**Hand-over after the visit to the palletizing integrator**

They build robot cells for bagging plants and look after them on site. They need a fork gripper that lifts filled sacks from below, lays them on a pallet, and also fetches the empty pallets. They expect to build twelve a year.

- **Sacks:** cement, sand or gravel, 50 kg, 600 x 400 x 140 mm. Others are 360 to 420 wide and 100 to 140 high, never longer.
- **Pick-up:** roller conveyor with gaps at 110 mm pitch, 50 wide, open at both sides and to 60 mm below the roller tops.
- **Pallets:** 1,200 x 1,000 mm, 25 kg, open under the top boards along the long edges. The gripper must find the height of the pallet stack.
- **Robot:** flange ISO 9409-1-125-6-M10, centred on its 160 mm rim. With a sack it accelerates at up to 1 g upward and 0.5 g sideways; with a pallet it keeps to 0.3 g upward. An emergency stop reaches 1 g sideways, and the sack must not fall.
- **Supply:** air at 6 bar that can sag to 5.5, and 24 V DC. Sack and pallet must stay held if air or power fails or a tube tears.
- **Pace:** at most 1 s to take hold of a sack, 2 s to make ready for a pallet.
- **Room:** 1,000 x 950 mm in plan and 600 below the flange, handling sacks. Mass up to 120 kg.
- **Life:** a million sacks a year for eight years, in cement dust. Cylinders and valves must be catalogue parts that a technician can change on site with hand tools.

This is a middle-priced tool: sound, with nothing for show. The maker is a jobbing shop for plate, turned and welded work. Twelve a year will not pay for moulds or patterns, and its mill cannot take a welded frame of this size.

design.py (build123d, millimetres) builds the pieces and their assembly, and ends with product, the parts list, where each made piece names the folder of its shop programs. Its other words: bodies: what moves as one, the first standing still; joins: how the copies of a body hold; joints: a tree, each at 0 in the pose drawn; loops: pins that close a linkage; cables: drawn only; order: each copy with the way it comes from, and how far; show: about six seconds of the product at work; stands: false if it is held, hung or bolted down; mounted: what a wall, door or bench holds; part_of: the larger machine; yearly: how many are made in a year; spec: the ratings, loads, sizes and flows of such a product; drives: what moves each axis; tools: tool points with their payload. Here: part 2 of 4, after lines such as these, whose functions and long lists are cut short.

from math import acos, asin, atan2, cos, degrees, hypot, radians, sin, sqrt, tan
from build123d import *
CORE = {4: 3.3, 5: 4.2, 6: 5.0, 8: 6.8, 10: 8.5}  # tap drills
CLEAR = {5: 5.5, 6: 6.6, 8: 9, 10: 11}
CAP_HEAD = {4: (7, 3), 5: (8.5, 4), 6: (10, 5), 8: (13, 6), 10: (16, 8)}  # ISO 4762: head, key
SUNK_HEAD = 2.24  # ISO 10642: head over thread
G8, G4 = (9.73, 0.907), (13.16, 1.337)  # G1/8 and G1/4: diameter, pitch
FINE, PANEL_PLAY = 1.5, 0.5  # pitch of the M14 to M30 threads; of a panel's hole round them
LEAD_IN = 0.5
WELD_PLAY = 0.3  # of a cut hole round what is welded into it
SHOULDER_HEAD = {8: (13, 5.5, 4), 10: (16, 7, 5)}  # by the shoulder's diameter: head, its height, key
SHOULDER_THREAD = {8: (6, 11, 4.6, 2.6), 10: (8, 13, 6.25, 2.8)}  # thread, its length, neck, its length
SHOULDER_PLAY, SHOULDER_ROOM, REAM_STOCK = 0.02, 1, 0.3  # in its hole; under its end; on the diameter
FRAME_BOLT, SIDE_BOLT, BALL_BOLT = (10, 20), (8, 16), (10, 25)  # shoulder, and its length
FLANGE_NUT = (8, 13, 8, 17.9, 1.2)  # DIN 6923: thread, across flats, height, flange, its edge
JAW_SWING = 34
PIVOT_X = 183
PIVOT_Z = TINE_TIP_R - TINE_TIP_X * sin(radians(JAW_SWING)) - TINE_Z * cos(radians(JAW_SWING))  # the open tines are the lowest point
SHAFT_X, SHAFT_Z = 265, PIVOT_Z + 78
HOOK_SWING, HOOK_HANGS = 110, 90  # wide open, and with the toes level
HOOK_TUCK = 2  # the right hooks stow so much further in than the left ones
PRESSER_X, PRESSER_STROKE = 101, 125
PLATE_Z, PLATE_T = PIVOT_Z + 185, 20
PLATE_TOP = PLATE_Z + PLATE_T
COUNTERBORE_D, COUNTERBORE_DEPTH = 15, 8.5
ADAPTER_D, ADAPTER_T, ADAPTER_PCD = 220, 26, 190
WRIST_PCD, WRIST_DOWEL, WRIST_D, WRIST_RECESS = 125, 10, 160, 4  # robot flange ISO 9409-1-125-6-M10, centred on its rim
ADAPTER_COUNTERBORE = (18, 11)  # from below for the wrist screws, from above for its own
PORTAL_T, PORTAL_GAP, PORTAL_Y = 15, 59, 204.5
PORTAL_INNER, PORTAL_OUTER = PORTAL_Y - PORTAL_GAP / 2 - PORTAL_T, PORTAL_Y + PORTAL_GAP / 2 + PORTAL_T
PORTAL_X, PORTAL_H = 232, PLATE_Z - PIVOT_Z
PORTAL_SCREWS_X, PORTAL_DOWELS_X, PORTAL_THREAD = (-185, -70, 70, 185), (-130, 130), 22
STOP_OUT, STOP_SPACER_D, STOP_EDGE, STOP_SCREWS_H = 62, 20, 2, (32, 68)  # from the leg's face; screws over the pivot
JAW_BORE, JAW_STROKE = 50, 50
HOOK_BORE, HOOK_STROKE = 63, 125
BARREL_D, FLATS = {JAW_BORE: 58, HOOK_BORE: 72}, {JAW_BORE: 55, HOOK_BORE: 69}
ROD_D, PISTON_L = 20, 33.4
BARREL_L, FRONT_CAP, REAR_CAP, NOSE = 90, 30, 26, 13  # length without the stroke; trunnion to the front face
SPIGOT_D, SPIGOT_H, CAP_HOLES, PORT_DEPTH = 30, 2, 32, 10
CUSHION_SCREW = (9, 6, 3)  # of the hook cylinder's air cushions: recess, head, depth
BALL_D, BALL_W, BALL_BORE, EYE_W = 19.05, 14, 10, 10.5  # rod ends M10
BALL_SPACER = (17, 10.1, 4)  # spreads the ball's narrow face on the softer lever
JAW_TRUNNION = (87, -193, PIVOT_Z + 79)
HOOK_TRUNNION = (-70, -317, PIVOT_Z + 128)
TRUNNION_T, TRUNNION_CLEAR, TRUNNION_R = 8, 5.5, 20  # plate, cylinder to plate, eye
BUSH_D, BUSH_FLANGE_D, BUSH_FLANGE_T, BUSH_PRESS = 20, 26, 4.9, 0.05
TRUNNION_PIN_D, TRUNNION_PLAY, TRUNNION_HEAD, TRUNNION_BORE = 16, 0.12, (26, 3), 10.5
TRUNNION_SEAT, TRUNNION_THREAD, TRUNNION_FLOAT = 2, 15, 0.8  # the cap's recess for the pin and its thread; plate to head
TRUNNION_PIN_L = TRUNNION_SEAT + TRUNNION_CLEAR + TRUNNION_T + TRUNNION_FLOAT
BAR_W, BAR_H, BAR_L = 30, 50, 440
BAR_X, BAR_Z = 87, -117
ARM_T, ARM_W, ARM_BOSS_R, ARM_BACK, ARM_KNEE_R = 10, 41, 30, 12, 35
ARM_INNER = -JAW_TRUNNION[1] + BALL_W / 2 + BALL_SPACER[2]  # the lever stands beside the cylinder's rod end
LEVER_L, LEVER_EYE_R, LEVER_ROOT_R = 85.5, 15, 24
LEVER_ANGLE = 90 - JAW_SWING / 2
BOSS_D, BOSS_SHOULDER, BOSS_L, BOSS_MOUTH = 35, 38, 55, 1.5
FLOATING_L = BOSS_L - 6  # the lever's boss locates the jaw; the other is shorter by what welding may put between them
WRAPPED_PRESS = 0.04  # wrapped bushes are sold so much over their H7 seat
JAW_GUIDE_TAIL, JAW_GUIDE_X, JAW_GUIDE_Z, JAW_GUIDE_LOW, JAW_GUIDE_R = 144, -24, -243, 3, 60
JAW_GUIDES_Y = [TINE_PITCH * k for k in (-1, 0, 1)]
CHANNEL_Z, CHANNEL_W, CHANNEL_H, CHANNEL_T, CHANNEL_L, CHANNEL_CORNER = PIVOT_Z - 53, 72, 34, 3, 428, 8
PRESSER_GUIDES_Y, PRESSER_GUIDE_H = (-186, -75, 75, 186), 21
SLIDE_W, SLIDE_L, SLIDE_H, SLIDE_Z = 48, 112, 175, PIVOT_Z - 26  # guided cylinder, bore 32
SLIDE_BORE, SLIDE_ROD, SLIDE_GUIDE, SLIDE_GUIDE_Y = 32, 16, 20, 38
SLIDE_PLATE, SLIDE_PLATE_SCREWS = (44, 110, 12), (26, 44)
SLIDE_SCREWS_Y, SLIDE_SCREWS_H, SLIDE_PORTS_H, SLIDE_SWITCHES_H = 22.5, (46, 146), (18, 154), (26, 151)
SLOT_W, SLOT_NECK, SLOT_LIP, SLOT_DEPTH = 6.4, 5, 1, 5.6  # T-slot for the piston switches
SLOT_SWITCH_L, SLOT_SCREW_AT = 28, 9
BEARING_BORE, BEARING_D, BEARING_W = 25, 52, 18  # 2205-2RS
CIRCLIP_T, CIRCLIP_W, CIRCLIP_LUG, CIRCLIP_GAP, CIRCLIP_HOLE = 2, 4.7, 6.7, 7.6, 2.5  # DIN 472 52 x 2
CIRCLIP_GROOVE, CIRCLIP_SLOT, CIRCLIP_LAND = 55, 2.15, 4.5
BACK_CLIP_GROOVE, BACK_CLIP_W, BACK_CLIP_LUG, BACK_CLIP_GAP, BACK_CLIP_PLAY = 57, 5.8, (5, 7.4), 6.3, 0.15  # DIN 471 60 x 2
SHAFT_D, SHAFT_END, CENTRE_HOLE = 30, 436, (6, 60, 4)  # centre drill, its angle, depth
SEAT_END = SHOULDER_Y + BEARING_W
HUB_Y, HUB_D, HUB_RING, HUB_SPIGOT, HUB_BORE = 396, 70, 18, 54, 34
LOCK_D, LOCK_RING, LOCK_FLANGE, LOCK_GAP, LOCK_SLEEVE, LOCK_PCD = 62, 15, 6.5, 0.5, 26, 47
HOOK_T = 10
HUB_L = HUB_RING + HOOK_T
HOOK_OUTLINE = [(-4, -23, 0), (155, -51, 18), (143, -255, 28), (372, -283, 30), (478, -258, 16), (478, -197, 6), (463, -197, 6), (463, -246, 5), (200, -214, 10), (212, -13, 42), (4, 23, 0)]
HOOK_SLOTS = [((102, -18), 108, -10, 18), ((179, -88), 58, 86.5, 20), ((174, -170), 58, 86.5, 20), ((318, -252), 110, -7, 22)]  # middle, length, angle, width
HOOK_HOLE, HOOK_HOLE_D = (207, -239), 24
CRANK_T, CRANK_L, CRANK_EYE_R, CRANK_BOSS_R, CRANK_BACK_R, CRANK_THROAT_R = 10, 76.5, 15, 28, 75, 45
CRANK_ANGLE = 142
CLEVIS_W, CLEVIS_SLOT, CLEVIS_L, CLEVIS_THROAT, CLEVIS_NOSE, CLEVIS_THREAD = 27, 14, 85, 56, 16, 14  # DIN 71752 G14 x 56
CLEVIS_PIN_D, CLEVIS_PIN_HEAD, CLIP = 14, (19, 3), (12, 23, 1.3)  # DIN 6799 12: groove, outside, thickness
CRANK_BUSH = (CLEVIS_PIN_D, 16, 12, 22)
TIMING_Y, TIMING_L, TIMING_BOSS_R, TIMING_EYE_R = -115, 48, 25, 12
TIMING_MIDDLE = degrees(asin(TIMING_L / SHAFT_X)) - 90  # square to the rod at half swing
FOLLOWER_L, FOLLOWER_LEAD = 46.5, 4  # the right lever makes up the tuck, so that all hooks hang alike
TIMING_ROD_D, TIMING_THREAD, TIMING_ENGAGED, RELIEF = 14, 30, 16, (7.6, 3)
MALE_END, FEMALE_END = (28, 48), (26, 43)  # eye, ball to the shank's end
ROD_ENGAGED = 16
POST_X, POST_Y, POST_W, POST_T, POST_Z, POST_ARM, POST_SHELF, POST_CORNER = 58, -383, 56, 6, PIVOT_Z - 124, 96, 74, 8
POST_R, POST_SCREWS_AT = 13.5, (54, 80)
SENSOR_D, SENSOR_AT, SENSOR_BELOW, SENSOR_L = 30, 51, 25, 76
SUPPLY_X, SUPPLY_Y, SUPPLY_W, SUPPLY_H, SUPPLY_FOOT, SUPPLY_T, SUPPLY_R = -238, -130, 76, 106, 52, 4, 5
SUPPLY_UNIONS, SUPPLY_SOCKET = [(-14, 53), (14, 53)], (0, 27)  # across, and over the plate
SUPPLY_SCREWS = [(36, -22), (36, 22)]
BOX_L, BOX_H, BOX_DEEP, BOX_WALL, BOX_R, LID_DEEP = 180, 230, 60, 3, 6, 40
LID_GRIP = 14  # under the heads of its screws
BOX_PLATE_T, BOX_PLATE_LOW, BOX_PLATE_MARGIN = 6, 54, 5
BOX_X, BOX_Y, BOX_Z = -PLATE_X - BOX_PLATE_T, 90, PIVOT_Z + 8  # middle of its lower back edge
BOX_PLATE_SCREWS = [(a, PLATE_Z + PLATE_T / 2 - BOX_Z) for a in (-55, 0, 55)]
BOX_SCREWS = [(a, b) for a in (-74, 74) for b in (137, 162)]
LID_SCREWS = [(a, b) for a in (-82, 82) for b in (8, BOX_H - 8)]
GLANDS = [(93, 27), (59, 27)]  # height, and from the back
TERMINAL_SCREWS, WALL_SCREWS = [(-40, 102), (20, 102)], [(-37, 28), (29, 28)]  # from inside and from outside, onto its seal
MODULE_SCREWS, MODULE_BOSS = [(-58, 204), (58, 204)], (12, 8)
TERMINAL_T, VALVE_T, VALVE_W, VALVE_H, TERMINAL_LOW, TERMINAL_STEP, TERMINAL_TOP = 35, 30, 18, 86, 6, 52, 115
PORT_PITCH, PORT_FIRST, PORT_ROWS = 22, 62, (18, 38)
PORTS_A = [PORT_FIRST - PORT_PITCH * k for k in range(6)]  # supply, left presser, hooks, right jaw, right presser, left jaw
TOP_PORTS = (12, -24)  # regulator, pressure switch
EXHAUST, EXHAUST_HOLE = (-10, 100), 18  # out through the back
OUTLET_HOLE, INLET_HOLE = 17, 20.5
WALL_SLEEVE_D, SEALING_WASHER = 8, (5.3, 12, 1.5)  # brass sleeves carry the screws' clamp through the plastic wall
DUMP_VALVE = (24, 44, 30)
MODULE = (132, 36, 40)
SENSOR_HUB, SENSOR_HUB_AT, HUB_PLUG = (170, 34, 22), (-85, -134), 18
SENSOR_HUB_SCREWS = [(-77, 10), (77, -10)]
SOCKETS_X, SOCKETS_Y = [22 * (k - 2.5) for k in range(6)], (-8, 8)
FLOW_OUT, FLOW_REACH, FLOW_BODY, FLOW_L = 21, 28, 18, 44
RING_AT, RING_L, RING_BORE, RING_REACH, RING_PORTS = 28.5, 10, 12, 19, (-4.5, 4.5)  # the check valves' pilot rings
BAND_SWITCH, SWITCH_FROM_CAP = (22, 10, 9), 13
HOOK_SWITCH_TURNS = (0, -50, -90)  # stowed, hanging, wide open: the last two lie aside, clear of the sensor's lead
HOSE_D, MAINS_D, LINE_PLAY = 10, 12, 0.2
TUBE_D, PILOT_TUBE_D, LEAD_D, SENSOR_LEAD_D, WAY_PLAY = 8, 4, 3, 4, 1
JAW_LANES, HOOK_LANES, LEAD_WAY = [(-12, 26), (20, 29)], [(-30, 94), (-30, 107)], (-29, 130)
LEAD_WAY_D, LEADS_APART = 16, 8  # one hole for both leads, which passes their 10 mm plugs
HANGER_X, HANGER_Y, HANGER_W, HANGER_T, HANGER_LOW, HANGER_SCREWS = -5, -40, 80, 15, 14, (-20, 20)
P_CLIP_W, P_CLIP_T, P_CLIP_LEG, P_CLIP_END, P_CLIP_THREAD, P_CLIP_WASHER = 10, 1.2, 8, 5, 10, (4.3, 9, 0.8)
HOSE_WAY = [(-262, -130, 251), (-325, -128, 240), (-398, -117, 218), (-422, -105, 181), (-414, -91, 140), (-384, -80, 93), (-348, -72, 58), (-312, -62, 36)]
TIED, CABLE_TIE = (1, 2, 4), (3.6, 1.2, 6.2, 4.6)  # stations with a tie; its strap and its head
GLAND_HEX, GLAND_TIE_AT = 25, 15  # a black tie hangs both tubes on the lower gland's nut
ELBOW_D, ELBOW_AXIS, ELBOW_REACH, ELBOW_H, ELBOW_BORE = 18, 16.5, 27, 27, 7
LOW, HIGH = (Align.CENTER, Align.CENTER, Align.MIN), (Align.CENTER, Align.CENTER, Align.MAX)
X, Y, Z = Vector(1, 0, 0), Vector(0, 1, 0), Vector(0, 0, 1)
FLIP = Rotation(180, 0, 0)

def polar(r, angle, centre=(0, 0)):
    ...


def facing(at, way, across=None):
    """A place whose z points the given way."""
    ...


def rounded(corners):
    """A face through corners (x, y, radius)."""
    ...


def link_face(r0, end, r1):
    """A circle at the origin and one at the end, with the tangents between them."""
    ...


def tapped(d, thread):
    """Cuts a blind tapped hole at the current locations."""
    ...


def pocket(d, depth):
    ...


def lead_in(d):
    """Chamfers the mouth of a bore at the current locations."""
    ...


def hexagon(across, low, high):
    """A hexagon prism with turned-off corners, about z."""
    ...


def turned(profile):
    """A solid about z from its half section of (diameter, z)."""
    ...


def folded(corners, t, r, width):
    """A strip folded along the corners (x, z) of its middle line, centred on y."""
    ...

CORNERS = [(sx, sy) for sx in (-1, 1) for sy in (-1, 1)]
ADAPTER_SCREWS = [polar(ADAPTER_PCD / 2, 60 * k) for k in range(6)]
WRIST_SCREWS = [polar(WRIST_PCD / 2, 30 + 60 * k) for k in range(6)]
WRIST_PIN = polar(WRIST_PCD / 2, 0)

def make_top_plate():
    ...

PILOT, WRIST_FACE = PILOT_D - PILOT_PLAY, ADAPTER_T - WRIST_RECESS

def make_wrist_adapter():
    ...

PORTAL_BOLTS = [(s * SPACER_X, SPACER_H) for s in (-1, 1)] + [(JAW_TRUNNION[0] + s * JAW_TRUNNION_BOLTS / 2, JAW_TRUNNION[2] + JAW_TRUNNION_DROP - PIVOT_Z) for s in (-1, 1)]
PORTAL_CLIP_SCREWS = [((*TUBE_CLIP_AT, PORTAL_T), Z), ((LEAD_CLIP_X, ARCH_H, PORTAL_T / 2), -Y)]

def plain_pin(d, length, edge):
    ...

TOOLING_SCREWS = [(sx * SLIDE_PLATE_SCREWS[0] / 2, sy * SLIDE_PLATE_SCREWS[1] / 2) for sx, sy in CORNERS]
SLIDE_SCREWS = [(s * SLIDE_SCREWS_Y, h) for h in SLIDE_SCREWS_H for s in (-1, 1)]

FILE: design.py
def hub_profile(bore=HUB_BORE):
    mouth = HUB_BORE + 2 * LEAD_IN
    edge = (mouth - bore) / 2
    return [(mouth, 0), (HUB_D - 2, 0), (HUB_D, 1), (HUB_D, HUB_RING), (HUB_SPIGOT, HUB_RING), (HUB_SPIGOT, HUB_L - LEAD_IN), (HUB_SPIGOT - 2 * LEAD_IN, HUB_L), (mouth, HUB_L), (bore, HUB_L - edge), (bore, edge)]


def make_hook_hub():
    with BuildPart() as hub:
        add(turned(hub_profile()))
    return hub.part


def hook_blank():
    with BuildSketch(mode=Mode.PRIVATE) as blank:
        add(rounded(HOOK_OUTLINE))
        Circle(HUB_D / 2)
        fillet([v for v in blank.vertices() if abs(hypot(v.X, v.Y) - HUB_D / 2) < 0.01 and v.X > 0 and abs(v.Y) > 1], 6)
        Circle((HUB_SPIGOT + WELD_PLAY) / 2, mode=Mode.SUBTRACT)
        for middle, length, angle, width in HOOK_SLOTS:
            with Locations(middle):
                SlotOverall(length, width, rotation=angle, mode=Mode.SUBTRACT)
        with Locations(HOOK_HOLE):
            Circle(HOOK_HOLE_D / 2, mode=Mode.SUBTRACT)
    return blank.sketch


def make_hook():
    with BuildPart() as hook:
        extrude(hook_blank(), HOOK_T)
    return hook.part


def crank_blank():
    """A comma: a round back and a hollow throat, each tangent to the boss and the eye, which lies on x."""
    boss, eye = Vector(0, 0), Vector(CRANK_L, 0)

    def flank(r, sign):
        a, b = r + sign * CRANK_BOSS_R, r + sign * CRANK_EYE_R
        x = (a * a - b * b + CRANK_L ** 2) / (2 * CRANK_L)
        centre = Vector(x, -sqrt(a * a - x * x))
        return [centre + (p - centre).normalized() * r for p in (boss, (boss + eye) / 2, eye)]

    back, throat = flank(CRANK_BACK_R, -1), flank(CRANK_THROAT_R, 1)
    with BuildSketch(mode=Mode.PRIVATE) as blank:
        with BuildLine():
            ThreePointArc(*throat)
            ThreePointArc(throat[2], eye + X * CRANK_EYE_R, back[2])
            ThreePointArc(*back[::-1])
            ThreePointArc(back[0], boss - X * CRANK_BOSS_R, throat[0])
        make_face()
        Circle((SHAFT_D + WELD_PLAY) / 2, mode=Mode.SUBTRACT)
    return blank.sketch


def make_crank():
    with BuildPart() as crank:
        extrude(crank_blank(), CRANK_T)
        with Locations(Pos(CRANK_L, 0) * FLIP):
            Hole(CRANK_BUSH[1] / 2)
            lead_in(CRANK_BUSH[1])
    return crank.part


def lever_blank(length):
    with BuildSketch(mode=Mode.PRIVATE) as blank:
        add(link_face(TIMING_BOSS_R, (length, 0), TIMING_EYE_R))
        Circle((SHAFT_D + WELD_PLAY) / 2, mode=Mode.SUBTRACT)
    return blank.sketch


def make_timing_lever():
    with BuildPart() as lever:
        extrude(lever_blank(TIMING_L), CRANK_T)
        with Locations(Pos(TIMING_L, 0) * FLIP):
            Hole(BALL_BORE / 2)
            lead_in(BALL_BORE)
    return lever.part


def make_follower_lever():
    with BuildPart() as lever:
        extrude(lever_blank(FOLLOWER_L), CRANK_T)
        with Locations(Pos(FOLLOWER_L, 0) * FLIP):
            Hole(BALL_BORE / 2)
            lead_in(BALL_BORE)
    return lever.part


TIMING_ANGLE, FOLLOWER_ANGLE = TIMING_MIDDLE + HOOK_SWING / 2, TIMING_MIDDLE + 180 - HOOK_SWING / 2 - FOLLOWER_LEAD
LINK_Y = TIMING_Y + CRANK_T / 2 + BALL_SPACER[2] + BALL_W / 2
LINK_PINS = [Vector(x, LINK_Y, z) for x, z in (polar(TIMING_L, TIMING_ANGLE, (-SHAFT_X, SHAFT_Z)), polar(FOLLOWER_L, FOLLOWER_ANGLE, (SHAFT_X, SHAFT_Z)))]
LINK_L = (LINK_PINS[1] - LINK_PINS[0]).length
TIMING_ROD_L = round(LINK_L - 2 * (FEMALE_END[1] - TIMING_ENGAGED))
ROD_SHOULDER = TIMING_ROD_L / 2 - TIMING_THREAD
TIMING_HALF = [(TIMING_ROD_D, ROD_SHOULDER), (RELIEF[0], ROD_SHOULDER), (RELIEF[0], ROD_SHOULDER + RELIEF[1]), (10, ROD_SHOULDER + RELIEF[1]), (10, TIMING_ROD_L / 2 - 1), (8, TIMING_ROD_L / 2), (0, TIMING_ROD_L / 2)]
TIMING_PROFILE = [(d, -z) for d, z in TIMING_HALF[::-1]] + TIMING_HALF
BALL_SPACER_PROFILE = [(BALL_SPACER[1], 0), (BALL_SPACER[0], 0), (BALL_SPACER[0], BALL_SPACER[2]), (BALL_SPACER[1], BALL_SPACER[2])]


def make_timing_rod():
    with BuildPart() as rod:
        add(turned(TIMING_PROFILE))
    return rod.part


def make_ball_spacer():
    with BuildPart() as spacer:
        add(turned(BALL_SPACER_PROFILE))
    return spacer.part


# ================================================================ sensor post, supply bracket, tube hanger, box plate
POST_H = PLATE_TOP + POST_T - POST_Z
SENSOR_HOLE = SENSOR_D + PANEL_PLAY


def make_sensor_post():
    """Its back lies on z = 0, from the shelf at x = 0 to the arm that lies on the top plate."""
    half = POST_T / 2
    with BuildPart() as post:
        add(folded([(half, POST_SHELF), (half, half), (POST_H - half, half), (POST_H - half, POST_ARM)], POST_T, POST_R, POST_W))
        fillet([e for e in post.edges().filter_by(Axis.X) if e.center().Z > POST_SHELF - 1], POST_CORNER)
        with Locations(facing((0, 0, SENSOR_AT), -X)):
            pocket(SENSOR_HOLE, POST_T)
        with Locations(*[facing((POST_H, 0, z), X) for z in POST_SCREWS_AT]):
            pocket(CLEAR[8], POST_T)
    return post.part


def make_supply_bracket():
    half = SUPPLY_T / 2
    with BuildPart() as bracket:
        add(folded([(SUPPLY_FOOT, half), (half, half), (half, SUPPLY_H)], SUPPLY_T, SUPPLY_R, SUPPLY_W))
        fillet(bracket.edges().filter_by(Axis.X).group_by(Axis.Z)[-1] + bracket.edges().filter_by(Axis.Z).group_by(Axis.X)[-1], POST_CORNER)
        with Locations(*SUPPLY_SCREWS):
            Hole(CLEAR[8] / 2)
        for d, places in ((16, SUPPLY_UNIONS), (20, [SUPPLY_SOCKET])):
            with Locations(*[facing((0, y, z), -X) for y, z in places]):
                pocket(d + PANEL_PLAY, SUPPLY_T)
    return bracket.part


HANGER_WAYS = [(d, [(x - HANGER_X, h) for x, h in lanes]) for d, lanes in ((TUBE_D + WAY_PLAY, JAW_LANES + HOOK_LANES), (LEAD_WAY_D, [LEAD_WAY]))]


def make_tube_hanger():
    with BuildPart() as hanger:
        with Locations((0, (HANGER_LOW + PORTAL_H) / 2)):
            Box(HANGER_W, PORTAL_H - HANGER_LOW, HANGER_T, align=LOW)
        for d, places in HANGER_WAYS:
            with Locations(*places):
                Hole(d / 2)
            with Locations(*[facing((*p, z), way) for p in places for z, way in ((0, -Z), (HANGER_T, Z))]):
                lead_in(d)
        with Locations(*[facing((x, PORTAL_H, HANGER_T / 2), Y) for x in HANGER_SCREWS]):
            tapped(8, PORTAL_THREAD)
    return hanger.part


BOX_PLATE_TAPS = BOX_SCREWS + TERMINAL_SCREWS


def box_plate_blank():
    half, top = BOX_L / 2 + BOX_PLATE_MARGIN, BOX_H + BOX_PLATE_MARGIN
    with BuildSketch(mode=Mode.PRIVATE) as blank:
        add(rounded([(a, b, BOX_R) for a, b in ((-half, BOX_PLATE_LOW), (half, BOX_PLATE_LOW), (half, top), (-half, top))]))
        with Locations(EXHAUST):
            Circle(EXHAUST_HOLE / 2, mode=Mode.SUBTRACT)
    return blank.sketch


def make_box_plate():
    with BuildPart() as plate:
        extrude(box_plate_blank(), BOX_PLATE_T)
        with Locations(*[(a, b, BOX_PLATE_T) for a, b in BOX_PLATE_SCREWS]):
            CounterSinkHole(CLEAR[6] / 2, SUNK_HEAD * 6 / 2, counter_sink_angle=90)
        with Locations(*BOX_PLATE_TAPS):
            Hole(5 / 2)
    return plate.part


# ================================================================ bought: fasteners and bearings
def key_socket(across, top, depth):
    with BuildPart(mode=Mode.PRIVATE) as socket:
        with BuildSketch(Plane.XY.offset(top)):
            RegularPolygon(across / 2, 6, major_radius=False)
        extrude(amount=-depth)
    return socket.part


def make_cap_screw(d, length):
    head, key = CAP_HEAD[d]
    with BuildPart() as screw:
        add(turned([(0, -length), (d - 1.2, -length), (d, 0.6 - length), (d, 0), (head, 0), (head, 0.9 * d), (head - 0.2 * d, d), (0, d)]))
        add(key_socket(key, d, 0.55 * d), mode=Mode.SUBTRACT)
    return screw.part


def make_shoulder_screw(d, length):
    (head, height, key), (size, thread, neck, neck_l), shoulder = SHOULDER_HEAD[d], SHOULDER_THREAD[d], d - SHOULDER_PLAY
    tip = -length - thread
    with BuildPart() as screw:
        add(turned([(0, tip), (size - 1.2, tip), (size, tip + 0.6), (size, -length - neck_l), (neck, -length - neck_l), (neck, -length), (shoulder - 0.6, -length), (shoulder, 0.3 - length), (shoulder, -2),
                    (d - 0.6, -2), (d - 0.6, 0), (head, 0), (head, height - 0.6), (head - 1.2, height), (0, height)]))
        add(key_socket(key, height, 0.6 * height), mode=Mode.SUBTRACT)
    return screw.part


def make_sunk_screw(d, length):
    head = SUNK_HEAD * d
    with BuildPart() as screw:
        add(turned([(0, -length), (d - 1.2, -length), (d, 0.6 - length), (d, (d - head) / 2), (head, 0), (0, 0)]))
        add(key_socket(CAP_HEAD[d][1] - 1, 0, 0.44 * d), mode=Mode.SUBTRACT)
    return screw.part


def make_set_screw(d, length):
    with BuildPart() as screw:
        add(turned([(0, -length), (0.8 * d, -length), (d, 0.1 * d - length), (d, 0), (0, 0)]))
        add(key_socket(d / 2, 0, 0.39 * d), mode=Mode.SUBTRACT)
    return screw.part


def make_nut(d, across, height):
    with BuildPart() as nut:
        add(hexagon(across, 0, height))
        Hole(d / 2)
    return nut.part


def make_flange_nut():
    d, across, height, flange, edge = FLANGE_NUT
    with BuildPart() as nut:
        add(hexagon(across, 0, height))
        add(turned([(0, 0), (flange, 0), (flange, edge), (across - 1, 2 * edge), (0, 2 * edge)]))
        Hole(d / 2)
    return nut.part


def make_washer(bore, outside, t):
    with BuildPart() as washer:
        Cylinder(outside / 2, t, align=LOW)
        Hole(bore / 2)
    return washer.part


def make_dowel(d, length):
    with BuildPart() as dowel:
        add(turned(plain_pin(d, length, d / 10)))
    return dowel.part


def make_flanged_bush(bore, outside, length, flange):
    wall, as_sold = (outside - bore) / 2, outside + WRAPPED_PRESS
    with BuildPart() as bush:
        add(turned([(bore, wall - length), (outside - 0.4, wall - length), (as_sold, wall + 0.6 - length), (as_sold, 0), (flange, 0), (flange, wall), (bore, wall)]))
    return bush.part


BEARING_SPLIT = 40  # the sphere in which the inner ring and its balls tilt


def make_bearing_inner_ring():
    with BuildPart() as inner:
        Cylinder(BEARING_D / 2, BEARING_W, align=LOW)
        with Locations((0, 0, BEARING_W / 2)):
            Sphere(BEARING_SPLIT / 2, mode=Mode.INTERSECT)
            Hole(BEARING_BORE / 2)
    return inner.part


def make_bearing_outer_ring():
    with BuildPart() as outer:
        add(turned(plain_pin(BEARING_D, BEARING_W, LEAD_IN)))
        with Locations((0, 0, BEARING_W / 2)):
            Sphere(BEARING_SPLIT / 2 + 0.03, mode=Mode.SUBTRACT)
    return outer.part


def make_circlip():
    r = CIRCLIP_GROOVE / 2
    lug = r - CIRCLIP_LUG / 2
    lugs = [polar(lug, s * degrees(asin((CIRCLIP_GAP + CIRCLIP_LUG) / 2 / lug)) - 90) for s in (-1, 1)]
    with BuildPart() as clip:
        with BuildSketch():
            Circle(r)
            with Locations((0, -0.2 * CIRCLIP_W)):
                Circle(r - 0.8 * CIRCLIP_W, mode=Mode.SUBTRACT)
            with Locations((0, -r)):
                Rectangle(CIRCLIP_GAP + 2 * CIRCLIP_LUG, 2 * CIRCLIP_LUG)
                Rectangle(CIRCLIP_GAP, r, mode=Mode.SUBTRACT)
            Circle(r, mode=Mode.INTERSECT)
            with Locations(*lugs):
                Circle(CIRCLIP_HOLE / 2, mode=Mode.SUBTRACT)
        extrude(amount=CIRCLIP_T)
    return clip.part


def make_housing_circlip():
    r, (wide, lug) = BACK_CLIP_GROOVE / 2, BACK_CLIP_LUG
    hole = r + lug - CIRCLIP_HOLE
    lugs = [polar(hole, s * degrees(asin((BACK_CLIP_GAP + wide) / 2 / hole)) - 90) for s in (-1, 1)]
    with BuildPart() as clip:
        with BuildSketch():
            with Locations((0, 0.2 * BACK_CLIP_W)):
                Circle(r + 0.8 * BACK_CLIP_W)
            with Locations((0, -r)):
                Rectangle(BACK_CLIP_GAP + 2 * wide, 2 * lug)
                Rectangle(BACK_CLIP_GAP, r, mode=Mode.SUBTRACT)
            Circle(r + lug, mode=Mode.INTERSECT)
            Circle(r, mode=Mode.SUBTRACT)
            with Locations(*lugs):
                Circle(CIRCLIP_HOLE / 2, mode=Mode.SUBTRACT)
        extrude(amount=CIRCLIP_T)
    return clip.part


def make_rod_end_ball():
    with BuildPart() as ball:
        Sphere(BALL_D / 2)
        Box(BALL_D, BALL_W, BALL_D, mode=Mode.INTERSECT)
        with Locations(Rotation(90, 0, 0)):
            Hole(BALL_BORE / 2)
    return ball.part


def make_rod_end(male):
    """The ball's bore runs along y and the shank points down."""
    eye, reach = MALE_END if male else FEMALE_END
    with BuildPart() as end:
        Cylinder(eye / 2, EYE_W, rotation=(90, 0, 0))
        fillet(end.edges().filter_by(GeomType.CIRCLE), 1.5)
        if male:
            add(turned([(0, -reach), (8, -reach), (10, 1.5 - reach), (10, -11), (0, -11)]))
        else:
            add(turned([(0, -reach), (15, -reach), (15, -17), (10, -11), (0, -11)]))
            add(hexagon(17, -reach, 6.5 - reach))
            with Locations(facing((0, 0, -reach), -Z)):
                pocket(10, 20)
        Sphere(BALL_D / 2 + 0.03, mode=Mode.SUBTRACT)
    return end.part


def make_clevis():
    """The pin runs along y and the thread points back along -x."""
    with BuildPart() as clevis:
        with BuildSketch(Plane.XZ):
            add(rounded([(-CLEVIS_L, -CLEVIS_W / 2, 0), (CLEVIS_NOSE, -CLEVIS_W / 2, 9), (CLEVIS_NOSE, CLEVIS_W / 2, 9), (-CLEVIS_L, CLEVIS_W / 2, 0)]))
            Circle(CLEVIS_PIN_D / 2, mode=Mode.SUBTRACT)
        extrude(amount=CLEVIS_W / 2, both=True)
        Box(2 * CLEVIS_THROAT, CLEVIS_SLOT, CLEVIS_W, mode=Mode.SUBTRACT)
        with Locations(facing((-CLEVIS_L, 0, 0), -X)):
            pocket(CLEVIS_THREAD, CLEVIS_L - CLEVIS_THROAT)
    return clevis.part


CLIP_AT = CLEVIS_W + 0.2


def make_clevis_pin():
    d, groove_end, end = CLEVIS_PIN_D - 0.04, -CLIP_AT - CLIP[2] - 0.05, -CLIP_AT - 4
    with BuildPart() as pin:
        add(turned([(0, end), (d - 2, end), (d, end + 1), (d, groove_end), (CLIP[0], groove_end), (CLIP[0], -CLIP_AT), (d, -CLIP_AT), (d, 0), (CLEVIS_PIN_HEAD[0], 0), CLEVIS_PIN_HEAD, (0, CLEVIS_PIN_HEAD[1])]))
    return pin.part


def make_clip():
    groove, outside, t = CLIP
    with BuildPart() as clip:
        with BuildSketch():
            Circle(outside / 2)
            Circle(groove / 2, mode=Mode.SUBTRACT)
            with Locations((outside / 2, 0)):
                Rectangle(outside, 0.85 * groove, mode=Mode.SUBTRACT)
        extrude(amount=t)
    return clip.part


LOCK_SCREWS = [polar(LOCK_PCD / 2, 60 * k) for k in range(6)]
LOCK_TOP = LOCK_RING + LOCK_GAP + LOCK_FLANGE
LOCK_CONE = ((28, -LOCK_SLEEVE), (31, LOCK_RING))
LOCK_SQUEEZE = 0.04  # of both tapers, drawn tight


def make_lock_sleeve():
    """Outer taper of the keyless locking assembly, 25 x 34; z = 0 is the hub's face."""
    with BuildPart() as sleeve:
        add(turned([LOCK_CONE[0], (HUB_BORE - 1, -LOCK_SLEEVE), (HUB_BORE + LOCK_SQUEEZE, 0.5 - LOCK_SLEEVE), (HUB_BORE + LOCK_SQUEEZE, 0), (LOCK_D, 0), (LOCK_D, LOCK_RING), LOCK_CONE[1]]))
        with Locations(*LOCK_SCREWS):
            Hole(6 / 2)
    return sleeve.part


def make_lock_flange():
    """Inner taper of the locking assembly, slit along one side, with its three jacking holes."""
    low = LOCK_RING + LOCK_GAP
    with BuildPart() as flange:
        add(turned([(BEARING_BORE - LOCK_SQUEEZE, -LOCK_SLEEVE), *LOCK_CONE, (LOCK_CONE[1][0], low), (LOCK_D, low), (LOCK_D, LOCK_TOP - 0.5), (LOCK_D - 1, LOCK_TOP), (BEARING_BORE - LOCK_SQUEEZE, LOCK_TOP)]))
        with Locations(*LOCK_SCREWS):
            Hole(CLEAR[6] / 2)
        with PolarLocations(LOCK_PCD / 2, 3, start_angle=30):
            Hole(CORE[6] / 2)
        with Locations((0, LOCK_D / 4, low - 1)):
            Box(1.5, LOCK_D / 2, LOCK_SLEEVE + low, align=HIGH, mode=Mode.SUBTRACT)
    return flange.part


# ================================================================ bought: pneumatics
def barrel_back(stroke):
    return NOSE - BARREL_L - stroke


def barrel_ports(stroke):
    return 0, barrel_back(stroke) + NOSE


def barrel_switches(stroke):
    return NOSE - FRONT_CAP - SWITCH_FROM_CAP, barrel_back(stroke) + REAR_CAP + SWITCH_FROM_CAP


def make_round_cylinder(bore, stroke, cushioned=False):
    """The rod leaves along x, the trunnion axis is y and the ports look down."""
    back, d = barrel_back(stroke), BARREL_D[bore]
    seam = lambda x: [(d, x - 0.4), (d - 0.8, x), (d, x + 0.4)]
    section = [(0, back - SPIGOT_H), (SPIGOT_D, back - SPIGOT_H), (SPIGOT_D, back), (d - 2, back), (d, back + 1), *seam(back + REAR_CAP), *seam(NOSE - FRONT_CAP), (d, NOSE - 1), (d - 2, NOSE), (SPIGOT_D, NOSE), (SPIGOT_D, NOSE + SPIGOT_H),
               (ROD_D + 0.1, NOSE + SPIGOT_H), (ROD_D + 0.1, NOSE - FRONT_CAP), (bore, NOSE - FRONT_CAP), (bore, back + REAR_CAP), (0, back + REAR_CAP)]
    with BuildPart() as body:
        add(turned(section), rotation=(0, 90, 0))
        for x in barrel_ports(stroke):
            with Locations(*[facing(X * x + way * (FLATS[bore] / 2), way) for way in (Y, -Y)]):
                Box(BUSH_FLANGE_D + 2, d / 2, 2, align=LOW, mode=Mode.SUBTRACT)
                pocket(TRUNNION_PIN_D, TRUNNION_SEAT)
                pocket(10, TRUNNION_THREAD)
            with Locations(facing((x, 0, -FLATS[bore] / 2), -Z)):
                Box(22, d / 2, 2, align=LOW, mode=Mode.SUBTRACT)
                pocket(G4[0], PORT_DEPTH)
            if cushioned:
                recess, head, depth = CUSHION_SCREW
                with Locations(Pos(x, 0, 0) * Rotation(-135, 0, 0) * Pos(0, 0, d / 2)):
                    pocket(recess, depth)
                    with Locations((0, 0, -1)):
                        Cylinder(head / 2, depth, align=HIGH)
                        Box(head, 1, 1, align=HIGH, mode=Mode.SUBTRACT)
        with Locations(facing((back, 0, 0), -X), facing((NOSE, 0, 0), X)):
            with GridLocations(CAP_HOLES, CAP_HOLES, 2, 2):
                pocket(8, 12)
    return body.part


def piston_profile(bore, length):
    return [(0, 0), (bore - 0.1, 0), (bore - 0.1, PISTON_L), (ROD_D, PISTON_L), (ROD_D, length)]


def in_plan(p):
    return Vector(p[0], 0, p[1])


JAW_PIN = in_plan(polar(LEVER_L, LEVER_ANGLE + JAW_SWING, (PIVOT_X, PIVOT_Z))) + Y * JAW_TRUNNION[1]
CRANK_PIN = in_plan(polar(CRANK_L, CRANK_ANGLE, (-SHAFT_X, SHAFT_Z))) + Y * HOOK_TRUNNION[1]
JAW_REACH, HOOK_REACH = (JAW_PIN - Vector(JAW_TRUNNION)).length, (CRANK_PIN - Vector(HOOK_TRUNNION)).length
JAW_PISTON = barrel_back(JAW_STROKE) + REAR_CAP + 0.3
HOOK_PISTON = barrel_back(HOOK_STROKE) + REAR_CAP + 0.3 + HOOK_STROKE
JAW_ROD_L = JAW_REACH - MALE_END[1] + ROD_ENGAGED - JAW_PISTON
HANGING_PIN = in_plan(polar(CRANK_L, CRANK_ANGLE - HOOK_HANGS, (-SHAFT_X, SHAFT_Z))) + Y * HOOK_TRUNNION[1]
HANGING_OUT = HOOK_STROKE - HOOK_REACH + (HANGING_PIN - Vector(HOOK_TRUNNION)).length  # the piston from its rear end, with the toes level
HOOK_ROD_L, HOOK_ROD_THREAD = HOOK_REACH - CLEVIS_THROAT - 7 - HOOK_PISTON, 32


def make_jaw_piston_rod():
    with BuildPart() as rod:
        add(turned(piston_profile(JAW_BORE, JAW_ROD_L) + [(10, JAW_ROD_L), (10, JAW_ROD_L - 20), (0, JAW_ROD_L - 20)]))
    return rod.part


def make_hook_piston_rod():
    shoulder = HOOK_ROD_L - HOOK_ROD_THREAD
    with BuildPart() as rod:
        add(turned(piston_profile(HOOK_BORE, shoulder) + [(CLEVIS_THREAD, shoulder), (CLEVIS_THREAD, HOOK_ROD_L - 1), (CLEVIS_THREAD - 2, HOOK_ROD_L), (0, HOOK_ROD_L)]))
    return rod.part


SLIDE_CAP, SLIDE_PISTON, SLIDE_PORT_DEPTH = 14, 21.4, 7
SLIDE_OUT = SLIDE_Z - CHANNEL_Z - CHANNEL_T  # the body's underside to the tooling plate's


SLOTS = [Rotation(0, 0, turn) * Pos(0, -SLIDE_W / 2) for turn in (-90, 90)]  # in both broad faces, beside the bore


def t_section(play):
    """The slot in the guided cylinder's side, or with some play the switch that slides in it."""
    side = [(SLOT_NECK / 2 - play, 0), (SLOT_NECK / 2 - play, SLOT_LIP), (SLOT_W / 2 - play, SLOT_LIP), (SLOT_W / 2 - play, SLOT_DEPTH - 3 * play)]
    return rounded([(x, y, 0) for x, y in side + [(-x, y) for x, y in side[::-1]]])


def make_guided_cylinder():
    with BuildPart() as body:
        Box(SLIDE_W, SLIDE_L, SLIDE_H, align=LOW)
        chamfer(body.edges().filter_by(Axis.Z), 2)
        with Locations((0, 0, SLIDE_CAP)):
            Cylinder(SLIDE_BORE / 2, SLIDE_H - 2 * SLIDE_CAP, align=LOW, mode=Mode.SUBTRACT)
            pocket(SLIDE_ROD + 0.1, SLIDE_CAP)
        with GridLocations(0, 2 * SLIDE_GUIDE_Y, 1, 2):
            Hole(SLIDE_GUIDE / 2 + 0.03)
        with Locations(*[facing((0, y, h), X) for y, h in SLIDE_SCREWS]):
            Hole(CLEAR[6] / 2)
        with Locations(*[facing((0, SLIDE_L / 2, h), Y) for h in SLIDE_PORTS_H]):
            pocket(G8[0], SLIDE_PORT_DEPTH)
        for slot in SLOTS:
            extrude(slot * t_section(0), SLIDE_H, mode=Mode.SUBTRACT)
    return body.part


def make_guided_slide():
    """Tooling plate, guide rods and piston of the guided cylinder."""
    piston_top = SLIDE_OUT + SLIDE_H - SLIDE_CAP - 0.3
    with BuildPart() as slide:
        Box(*SLIDE_PLATE, align=LOW)
        with Locations(*TOOLING_SCREWS):
            Hole(8 / 2)
        with GridLocations(0, 2 * SLIDE_GUIDE_Y, 1, 2):
            Cylinder(SLIDE_GUIDE / 2, SLIDE_OUT + SLIDE_H, align=LOW)
        Cylinder(SLIDE_ROD / 2, piston_top, align=LOW)
        with Locations((0, 0, piston_top)):
            Cylinder(SLIDE_BORE / 2 - 0.05, SLIDE_PISTON, align=HIGH)
    return slide.part


THROTTLE_HEAD = [(FLOW_BODY, 31), (14, 33), (6, 33), (6, 38), (11, 38)]
PILOTED_HEAD = [(FLOW_BODY, RING_AT), (RING_BORE, RING_AT), (RING_BORE, RING_AT + RING_L), (14, RING_AT + RING_L), (14, RING_AT + RING_L + 1), (11, RING_AT + RING_L + 1)]


def make_banjo_valve(port, head, bleed=False):
    """A throttle, or a piloted check valve with one: it screws in along -z and the tube comes from +x."""
    with BuildPart() as valve:
        add(turned([(4, -6), (port[0], -6), (port[0], 0), (13, 0), (13, 11), (FLOW_BODY, 11), *head, (11, FLOW_L), (0, FLOW_L), (0, 9), (4, 9)]))
        add(hexagon(17, 0, 7))
        with Locations(facing((FLOW_REACH, 0, FLOW_OUT), X)):
            Cylinder(7, FLOW_REACH, align=HIGH)
            pocket(8.1, 14)
        if bleed:  # the button at its back
            with Locations(facing((0, 0, FLOW_OUT), -X)):
                Cylinder(3, FLOW_BODY / 2 + 3, align=LOW)
    return valve.part


def make_pilot_ring():
    """It swivels on the check valve. One port taps the valve's own tube, the other takes the pilot air; the bleed button is at its back."""
    with BuildPart() as head:
        Cylinder(FLOW_BODY / 2, RING_L)
        with Locations(*[facing((RING_REACH, y, 0), X) for y in RING_PORTS]):
            Cylinder(PILOT_TUBE_D, RING_REACH, align=HIGH)
            pocket(PILOT_TUBE_D + 0.1, 9)
        with Locations(facing((0, 0, 0), -X)):
            Cylinder(3, FLOW_BODY / 2 + 3, align=LOW)
        Hole(RING_BORE / 2)
    return head.part


def make_push_in_fitting(port, tube, across, body, height):
    with BuildPart() as fitting:
        add(turned([(0, -6), (port[0], -6), (port[0], 0), (body, 0), (body, height - 2.5), (body - 3, height - 2.5), (body - 3, height - 1), (body, height - 1), (body, height), (0, height)]))
        add(hexagon(across, 0, 5))
        Hole(tube / 2 - 1)
        with Locations((0, 0, height)):
            pocket(tube + 0.1, height - 3)
    return fitting.part

def make_inlet_elbow():
    """Its hollow bolt screws in along -z, and the tube comes from +x."""
    with BuildPart() as elbow:
        add(turned([(ELBOW_BORE, -6), (G4[0], -6), (G4[0], 0), (ELBOW_D, 0), (ELBOW_D, ELBOW_H - 1), (ELBOW_D - 2, ELBOW_H), (0, ELBOW_H), (0, ELBOW_AXIS), (ELBOW_BORE, ELBOW_AXIS)]))
        with Locations(facing((ELBOW_REACH, 0, ELBOW_AXIS), X)):
            Cylinder(ELBOW_D / 2 - 1, ELBOW_REACH, align=HIGH)
            pocket(HOSE_D + 0.1, 18)
            pocket(ELBOW_BORE - 1, ELBOW_REACH)
        with Locations((0, 0, ELBOW_AXIS)):
            pocket(ELBOW_BORE, ELBOW_AXIS)
        add(key_socket(6, ELBOW_H, 4), mode=Mode.SUBTRACT)
    return elbow.part


OUTLET_H, UNION_H, SOCKET_H, GLAND_H = 21, 22, 34, 27


def make_bulkhead_union():
    with BuildPart() as union:
        add(turned([(0, -UNION_H), (14, -UNION_H), (14, -12), (16, -12), (16, 0), (17, 0), (17, UNION_H), (0, UNION_H)]))
        add(hexagon(19, 0, 6))
        Hole(7.5 / 2)
        with Locations((0, 0, UNION_H), facing((0, 0, -UNION_H), -Z)):
            pocket(10.1, 18)
    return union.part


def make_supply_socket():
    with BuildPart() as socket:
        add(turned([(0, -8), (15, -8), (15, -18), (18, -18), (18, -10), (20, -10), (20, 0), (22, 0), (22, SOCKET_H - 8), (17, SOCKET_H), (13.1, SOCKET_H), (13.1, SOCKET_H - 14), (0, SOCKET_H - 14)]))
        add(hexagon(24, 0, 6))
    return socket.part


def make_gland(cable):
    with BuildPart() as gland:
        add(turned([(0, -8), (20, -8), (20, 0), (21, 0), (21, 12), (24, 12), (24, 21), (17, GLAND_H), (0, GLAND_H)]))
        add(hexagon(GLAND_HEX, 0, 6.5))
        add(hexagon(GLAND_HEX, 11, 19))
        Hole(cable / 2 + 0.05)
    return gland.part


def make_band_switch(bore):
    """Its band runs round the barrel, along x; the switch hangs under it and its lead leaves toward +x."""
    r = BARREL_D[bore] / 2
    with BuildPart() as switch:
        Cylinder(r + 1, 8, rotation=(0, 90, 0))
        with Locations((0, 0, 1 - r)):
            Box(*BAND_SWITCH[:2], BAND_SWITCH[2] + 2, align=HIGH)
        Cylinder(r, BAND_SWITCH[0], rotation=(0, 90, 0), mode=Mode.SUBTRACT)
    return switch.part


HOSE_APART = (HOSE_D + LINE_PLAY) / 2
IN_BUNDLE = [(0, HOSE_APART), (0, -HOSE_APART), (sqrt(((HOSE_D + MAINS_D) / 2 + LINE_PLAY) ** 2 - HOSE_APART ** 2), 0)]  # two tubes, and the cable inside the loop


def make_cable_tie(rounds, head_way):
    """Its strap runs round three things, each a middle and a diameter; the head sits on the first."""
    width, t, head, head_h = CABLE_TIE
    with BuildPart() as tie:
        with BuildSketch():
            for more, mode in ((t, Mode.ADD), (0, Mode.SUBTRACT)):
                for (a, d0), (b, d1) in zip(rounds, rounds[1:] + rounds[:1]):
                    add(Pos(*a) * link_face(d0 / 2 + more, (b[0] - a[0], b[1] - a[1]), d1 / 2 + more), mode=mode)
                add(rounded([(*at, 0) for at, _ in rounds]), mode=mode)
        extrude(amount=width / 2, both=True)
        at, d = rounds[0]
        with Locations(Location(polar((d + head_h) / 2, head_way, at), head_way)):
            Box(head_h, head, head)
    return tie.part


def clip_way(d):
    """From a P-clip's screw to the middle of what it holds, which runs along x."""
    return Vector(0, -d / 2 - P_CLIP_LEG, d / 2 + P_CLIP_T)


def make_p_clip(d):
    way = clip_way(d)
    with BuildPart() as clip:
        with BuildSketch(Plane.YZ):
            Polygon((way.Y, 0), (P_CLIP_END, 0), (P_CLIP_END, 2 * P_CLIP_T), (way.Y, 2 * P_CLIP_T), align=None)
            with Locations((way.Y, way.Z)):
                Circle(way.Z)
                Circle(d / 2, mode=Mode.SUBTRACT)
        extrude(amount=P_CLIP_W / 2, both=True)
        Hole(4.4 / 2)
    return clip.part


def make_slot_switch():
    with BuildPart() as switch:
        extrude(t_section(0.1), SLOT_SWITCH_L / 2, both=True)
        with Locations(facing((0, 0, -SLOT_SCREW_AT), -Y)):
            Hole(3 / 2)
    return switch.part


# ================================================================ bought: valve box and sensors (the box's back lies on z = 0)
def box_outline(inset=0):
    with BuildSketch(mode=Mode.PRIVATE) as outline:
        with Locations((0, BOX_H / 2)):
            RectangleRounded(BOX_L - 2 * inset, BOX_H - 2 * inset, BOX_R - inset)
    return outline.sketch


LID_POST = 11


def make_valve_box():
    # sold drilled to order, with its wall sleeves set and two tapped inserts in blind bosses
    with BuildPart() as box:
        extrude(box_outline(), BOX_DEEP)
        extrude(Pos(0, 0, BOX_WALL) * box_outline(BOX_WALL), BOX_DEEP, mode=Mode.SUBTRACT)
        with Locations(*[(a, b, BOX_DEEP) for a, b in LID_SCREWS]):
            Box(LID_POST, LID_POST, 25, align=HIGH)
            pocket(4, 14)
        with Locations(*[(a, b, BOX_WALL + MODULE_BOSS[1]) for a, b in MODULE_SCREWS]):
            Cylinder(MODULE_BOSS[0] / 2, MODULE_BOSS[1], align=HIGH)
            pocket(5, MODULE_BOSS[1])
        with BuildSketch():
            for d, places in ((WALL_SLEEVE_D, BOX_PLATE_TAPS + WALL_SCREWS), (EXHAUST_HOLE, [EXHAUST]), (OUTLET_HOLE, [(a, b) for a in PORTS_A[1:] for b in PORT_ROWS])):
                with Locations(*places):
                    Circle(d / 2)
            with Locations((PORTS_A[0], sum(PORT_ROWS) / 2)):
                SlotCenterToCenter(PORT_ROWS[1] - PORT_ROWS[0], INLET_HOLE, rotation=90)
        extrude(amount=BOX_WALL, mode=Mode.SUBTRACT)
        with Locations(*[facing((BOX_L / 2, b, c), X) for b, c in GLANDS]):
            pocket(20 + PANEL_PLAY, BOX_WALL)
    return box.part


def make_box_lid():
    with BuildPart() as lid:
        extrude(box_outline(), LID_DEEP)
        fillet(lid.edges().group_by(Axis.Z)[-1], 3)
        extrude(box_outline(BOX_WALL), LID_DEEP - BOX_WALL, mode=Mode.SUBTRACT)
        with Locations(*[(a, b, LID_DEEP - 1) for a, b in LID_SCREWS]):
            Box(LID_POST, LID_POST, LID_DEEP - 1, align=HIGH)
            with Locations((0, 0, 1)):
                CounterBoreHole(2.25, 4, LID_DEEP - LID_GRIP)
    return lid.part


TERMINAL_A = (PORTS_A[-1] - 14, PORTS_A[1] - 6, PORTS_A[0] + 14)  # far end, step, near end


def make_valve_terminal():
    far, step, near = TERMINAL_A
    with BuildPart() as base:
        extrude(rounded([(far, TERMINAL_LOW, 2), (near, TERMINAL_LOW, 2), (near, TERMINAL_STEP, 2), (step, TERMINAL_STEP, 2), (step, TERMINAL_TOP, 2), (far, TERMINAL_TOP, 2)]), TERMINAL_T)
        with Locations(*TERMINAL_SCREWS):
            Hole(CLEAR[5] / 2)
        for a in PORTS_A:
            with Locations(*[facing((a, b, 0), -Z) for b in PORT_ROWS]):
                pocket((G4 if a == PORTS_A[0] else G8)[0], PORT_DEPTH)
        with Locations(facing((*EXHAUST, 0), -Z), *[facing((a, TERMINAL_TOP, TERMINAL_T / 2), Y) for a in TOP_PORTS]):
            pocket(G8[0], PORT_DEPTH)
        with Locations(*[facing((*p, 0), -Z) for p in WALL_SCREWS]):
            pocket(5, PORT_DEPTH)
    return base.part


def make_valve():
    with BuildPart() as valve:
        Box(VALVE_W, VALVE_H, VALVE_T - 8, align=LOW)
        with Locations((0, 0, VALVE_T - 8)):
            with GridLocations(0, VALVE_H - 24, 1, 2):  # the two coils
                Box(VALVE_W, 24, 8, align=LOW)
        chamfer(valve.edges().filter_by(Axis.Y).group_by(Axis.Z)[-1], 1)
    return valve.part


def make_dump_valve():
    with BuildPart() as valve:
        Box(*DUMP_VALVE, align=LOW)
        chamfer(valve.edges().filter_by(Axis.Y).group_by(Axis.Z)[-1], 1)
    return valve.part


def make_port_unit(section):
    """What screws into a G1/8 port: its section runs on from the thread."""
    with BuildPart() as unit:
        add(turned([(0, -7), (G8[0], -7), (G8[0], 0), *section, (0, section[-1][1])]))
    return unit.part


REGULATOR = [(14, 0), (14, 5), (31, 5), (31, 36), (20, 40), (20, 46), (26, 46), (26, 62)]
PRESSURE_SWITCH = [(14, 0), (14, 6), (22, 6), (22, 36), (10, 36), (10, 44)]
SILENCER = [(13, 0), (13, 5), (15, 5), (15, 30), (12, 33)]


def make_module():
    length, width, deep = MODULE
    with BuildPart() as module:
        Box(length, width, 6, align=LOW)
        Box(length - 32, width, deep, align=LOW)
        chamfer(module.edges().filter_by(Axis.X).group_by(Axis.Z)[-1], 4)
        with Locations(*[(a, 0) for a, b in MODULE_SCREWS]):
            Hole(CLEAR[5] / 2)
    return module.part


def make_sensor_hub():
    """It hangs under z = 0, with its twelve M8 plugs in."""
    with BuildPart() as hub:
        Box(*SENSOR_HUB, align=HIGH)
        fillet(hub.edges().filter_by(Axis.Z), 4)
        with Locations(*[(x, y, -SENSOR_HUB[2]) for x in SOCKETS_X for y in SOCKETS_Y]):
            Cylinder(5, HUB_PLUG, align=HIGH)
        with Locations(*SENSOR_HUB_SCREWS):
            Hole(CLEAR[5] / 2)
    return hub.part


PLUG_L, PLUG_IN = 62, 10


def make_ultrasonic_sensor():
    with BuildPart() as sensor:
        add(turned([(0, 1), (24, 1), (24, 0), (SENSOR_D - 2, 0), (SENSOR_D, 1), (SENSOR_D, SENSOR_L - 16), (26, SENSOR_L - 6), (17, SENSOR_L), (12, SENSOR_L), (12, SENSOR_L + 2 * PLUG_IN), (0, SENSOR_L + 2 * PLUG_IN)]))
    return sensor.part


def make_sensor_plug():
    with BuildPart() as plug:
        add(turned([(0, PLUG_IN), (12, PLUG_IN), (12, 0), (15, 0), (15, 13), (13, 13), (14, 15), (14, 30), (10, 33), (9, PLUG_L - PLUG_IN), (0, PLUG_L - PLUG_IN)]))
    return plug.part


# ================================================================ places
HALF_TURN = Rotation(0, 0, 180)


def both(*places):
    """The places as given, then the same turned half round about the wrist axis."""
    return [*places, *[HALF_TURN * p for p in places]]


def upright(x, y, z, angle=0):
    """A plate across the tool, from y toward the viewer, turned by the angle."""
    return facing((x, y, z), -Y) * Rotation(0, 0, angle)


def aimed(at, to):
    """A place whose x points from one point to another across the tool, with z upward."""
    way = (Vector(to) - Vector(at)).normalized()
    return Location(Plane(at, x_dir=way, z_dir=(Z - way * way.Z)))


def corner(sx, sy, y, outward=True):
    """On a hook shaft, so far from the middle."""
    way = sy if outward else -sy
    return facing((sx * SHAFT_X, sy * y, SHAFT_Z), Y * way, X * -way)


def spot(place, *at):
    return (place * Pos(*at)).position


def over(x, y, h):
    """A point so high over the jaw pivots."""
    return Vector(x, y, PIVOT_Z + h)


def heading(before, at, after):
    return ((at - before).normalized() + (after - at).normalized()).normalized()


ALONG_X, AGAINST_X = Rotation(0, 90, 0), Rotation(0, -90, 0)
JAW = Pos(PIVOT_X, 0, PIVOT_Z) * Rotation(0, -JAW_SWING, 0)  # the right one
JAW_CYLINDER, HOOK_CYLINDER = aimed(JAW_TRUNNION, JAW_PIN), aimed(HOOK_TRUNNION, CRANK_PIN)
CYLINDERS = [(JAW_CYLINDER, JAW_BORE, JAW_STROKE), (HALF_TURN * JAW_CYLINDER, JAW_BORE, JAW_STROKE), (HOOK_CYLINDER, HOOK_BORE, HOOK_STROKE)]
TRUNNIONS = [facing(p.position + Y * (s * FLATS[bore] / 2), Y * s) for p, bore, _ in CYLINDERS for s in (-1, 1)]  # on the flats of the front caps
CHEEKS = [p * Pos(0, 0, TRUNNION_CLEAR) * Rotation(0, 0, 180 * (k % 2)) for k, p in enumerate(TRUNNIONS)]
TRUNNION_PINS = [p * Pos(0, 0, TRUNNION_PIN_L - TRUNNION_SEAT) for p in TRUNNIONS]
PRESSER = Pos(PRESSER_X, 0, CHANNEL_Z)  # the right one
SLIDES = [Pos(s * PRESSER_X, 0, SLIDE_Z) for s in (1, -1)]
LINK = aimed(*LINK_PINS)
BOX = facing((BOX_X, BOX_Y, BOX_Z), -X, -Y)
TERMINAL = BOX * Pos(0, 0, BOX_WALL)
SUPPLY = Pos(SUPPLY_X, SUPPLY_Y, PLATE_TOP)
SENSOR = Pos(POST_X, POST_Y + SENSOR_AT, POST_Z)
HUB_PLACE = Pos(*SENSOR_HUB_AT, PLATE_Z)
CLAMPS = [JAW * facing((BAR_X + BAR_W / 2, y, BAR_Z - JAW_GUIDE_LOW), X, Y) for y in JAW_GUIDES_Y]
COLLARS = [PRESSER * facing((-CHANNEL_W / 2, y, PRESSER_GUIDE_H), -X, -Y) for y in PRESSER_GUIDES_Y]
PIVOT_ENDS = [facing((sx * PIVOT_X, sy * y, PIVOT_Z), Y * (sy * out)) for sx, sy in CORNERS for y, out in ((PORTAL_OUTER, 1), (PORTAL_INNER, -1))]
HOOKS = [upright(-SHAFT_X, y, SHAFT_Z) for y in (-HUB_Y - HUB_RING, HUB_Y + HUB_L)] + [HALF_TURN * upright(-SHAFT_X, y, SHAFT_Z, HOOK_TUCK) for y in (HUB_Y + HOOK_T, -HUB_Y)]  # staggered, so that they cross
LOCKS = [corner(sx, sy, HUB_Y + HUB_L) for sx, sy in CORNERS]
STOP_Y = PORTAL_OUTER + STOP_OUT
END_STOPS = both(upright(PIVOT_X, -STOP_Y, PIVOT_Z), facing((-PIVOT_X, -STOP_Y - PORTAL_T, PIVOT_Z), Y, -X))
STOP_SEATS = both(*[facing((s * PIVOT_X, -PORTAL_OUTER, PIVOT_Z + h), -Y) for s in (1, -1) for h in STOP_SCREWS_H])  # two for each stop, in the same order
FRONT_BOLTS = [(x, PIVOT_Z + h) for x, h in PORTAL_BOLTS[2:]]
BOLT_SEATS = (-PORTAL_OUTER, -PORTAL_INNER - PORTAL_T)  # where the heads of the trunnion brackets' bolts bear
STOWED_X, WIDE_X = barrel_switches(HOOK_STROKE)
BAND_SWITCHES = [p * Pos(x, 0, 0) * Rotation(0, 0, turn) for p, _, stroke in CYLINDERS[:2] for x, turn in zip(barrel_switches(stroke), (180, 0))]
BAND_SWITCHES += [HOOK_CYLINDER * Pos(x, 0, 0) * Rotation(0, 0, turn) * Rotation(aside, 0, 0) for x, turn, aside in zip((STOWED_X, WIDE_X + HANGING_OUT, WIDE_X), (180, 0, 0), HOOK_SWITCH_TURNS)]
NEAR_PORTAL = upright(0, PORTAL_T - PORTAL_OUTER, PIVOT_Z)
P_CLIPS = [NEAR_PORTAL * facing(at, way) for at, way in PORTAL_CLIP_SCREWS]
# which way each check valve's outlet and pilot ring are turned on their cylinder, front port first
OUTLETS, PILOT_WAYS = [(-X, Y), (Y, Y), (-Y, -Y)], [(-X, X), (-X, X), (Y, Y)]
CHECK_VALVES, PILOT_RINGS = ([p * facing((x, 0, -FLATS[bore] / 2 - down), -Z, way) for (p, bore, stroke), ways in zip(CYLINDERS, turns) for x, way in zip(barrel_ports(stroke), ways)]
                             for turns, down in ((OUTLETS, 0), (PILOT_WAYS, RING_AT + RING_L / 2)))
SLIDE_CONTROLS = [p * facing((0, SLIDE_L / 2, h), Y, -X) for p in SLIDES for h in SLIDE_PORTS_H]
SLOT_SWITCHES = both(*[SLIDES[0] * SLOTS[0] * Pos(0, 0, h) for h in SLIDE_SWITCHES_H])  # on the faces that look at each other
PORTS = [[TERMINAL * facing((a, b, 0), -Z) for b in PORT_ROWS] for a in PORTS_A]
UNIONS = [SUPPLY * facing((0, y, z), -X) for y, z in SUPPLY_UNIONS]
SOCKET = SUPPLY * facing((0, *SUPPLY_SOCKET), -X)
GLAND_PLACES = [BOX * facing((BOX_L / 2, b, c), X) for b, c in GLANDS]
MODULE_PLACE = TERMINAL * Pos(0, 0, MODULE_BOSS[1])
SEALED = [TERMINAL * Pos(*p, 0) for p in BOX_SCREWS] + [BOX * Pos(*p, 0) * FLIP for p in WALL_SCREWS] + [TERMINAL * Pos(*p, TERMINAL_T) for p in TERMINAL_SCREWS]  # screws through the box's wall
TOP_UNITS = [TERMINAL * facing((a, TERMINAL_TOP, TERMINAL_T / 2), Y) for a in TOP_PORTS]
BALLS = [JAW_PIN, Vector(-JAW_PIN.X, -JAW_PIN.Y, JAW_PIN.Z), *LINK_PINS]
BALL_BOLTS = [facing(p + Y * (s * BALL_W / 2), Y * s) for p, s in zip(BALLS, (1, -1, 1, 1))]
BALL_GRIPS = [BALL_W + BALL_SPACER[2] + t for t in (ARM_T, ARM_T, CRANK_T, CRANK_T)]
BOSSES = [(JAW * facing((0, s * ARM_INNER, 0), Y * s), s, length) for s, length in ((-1, BOSS_L), (1, FLOATING_L))]
SPACERS = [corner(*c, SEAT_END) for c in CORNERS]
HOSE_POINTS = [over(*p) for p in HOSE_WAY]
BUNDLE = {k: facing(HOSE_POINTS[k], way, way.cross(Y)) for k in range(1, len(HOSE_WAY) - 1) for way in [heading(*HOSE_POINTS[k - 1:k + 2])]}
ELBOWS = [facing(p.position, X, -Y) for p in PORTS[0]]
IN_TIES = [(at, d + LINE_PLAY) for at, d in zip(IN_BUNDLE, (HOSE_D, HOSE_D, MAINS_D))]
GLAND_TIE = upright(0, GLAND_PLACES[1].position.Y - GLAND_TIE_AT, 0)
IN_GLAND_TIE = [((p.X, p.Z), d) for p, d in [(GLAND_PLACES[1].position, 2 * GLAND_HEX / sqrt(3)), *[(spot(elbow, 0, 0, ELBOW_AXIS), HOSE_D + LINE_PLAY) for elbow in ELBOWS]]]


def sunk(places):
    return [Pos(x, y, PLATE_TOP - COUNTERBORE_DEPTH) for x, y in places]


def copies(places, piece):
    return [place * piece for place in places]


if __name__ == "__main__":
    m5x10, m8x20, m8x25, m8x30 = (make_cap_screw(*size) for size in ((5, 10), (8, 20), (8, 25), (8, 30)))
    frame_bolt, ball_bolt = make_shoulder_screw(*FRAME_BOLT), make_shoulder_screw(*BALL_BOLT)
    thin_nut, flange_nut, m6x6 = make_nut(10, 16, 5), make_flange_nut(), make_set_screw(6, 6)
    assembly = Compound(children=[
        Pos(0, 0, PLATE_Z) * make_top_plate(),  # Top plate-1
        Pos(0, 0, PLATE_TOP) * make_wrist_adapter(),  # Wrist adapter-1
        *copies([Pos(*p, PLATE_TOP + ADAPTER_T - ADAPTER_COUNTERBORE[1]) for p in ADAPTER_SCREWS], make_cap_screw(10, 35)),  # Adapter screw
        *copies([Pos(*p, PLATE_TOP + ADAPTER_COUNTERBORE[1]) * FLIP for p in WRIST_SCREWS], make_cap_screw(10, 25)),  # Wrist screw
        Pos(*WRIST_PIN, PLATE_TOP + WRIST_FACE - 16) * make_dowel(WRIST_DOWEL, 24),  # Wrist dowel-1
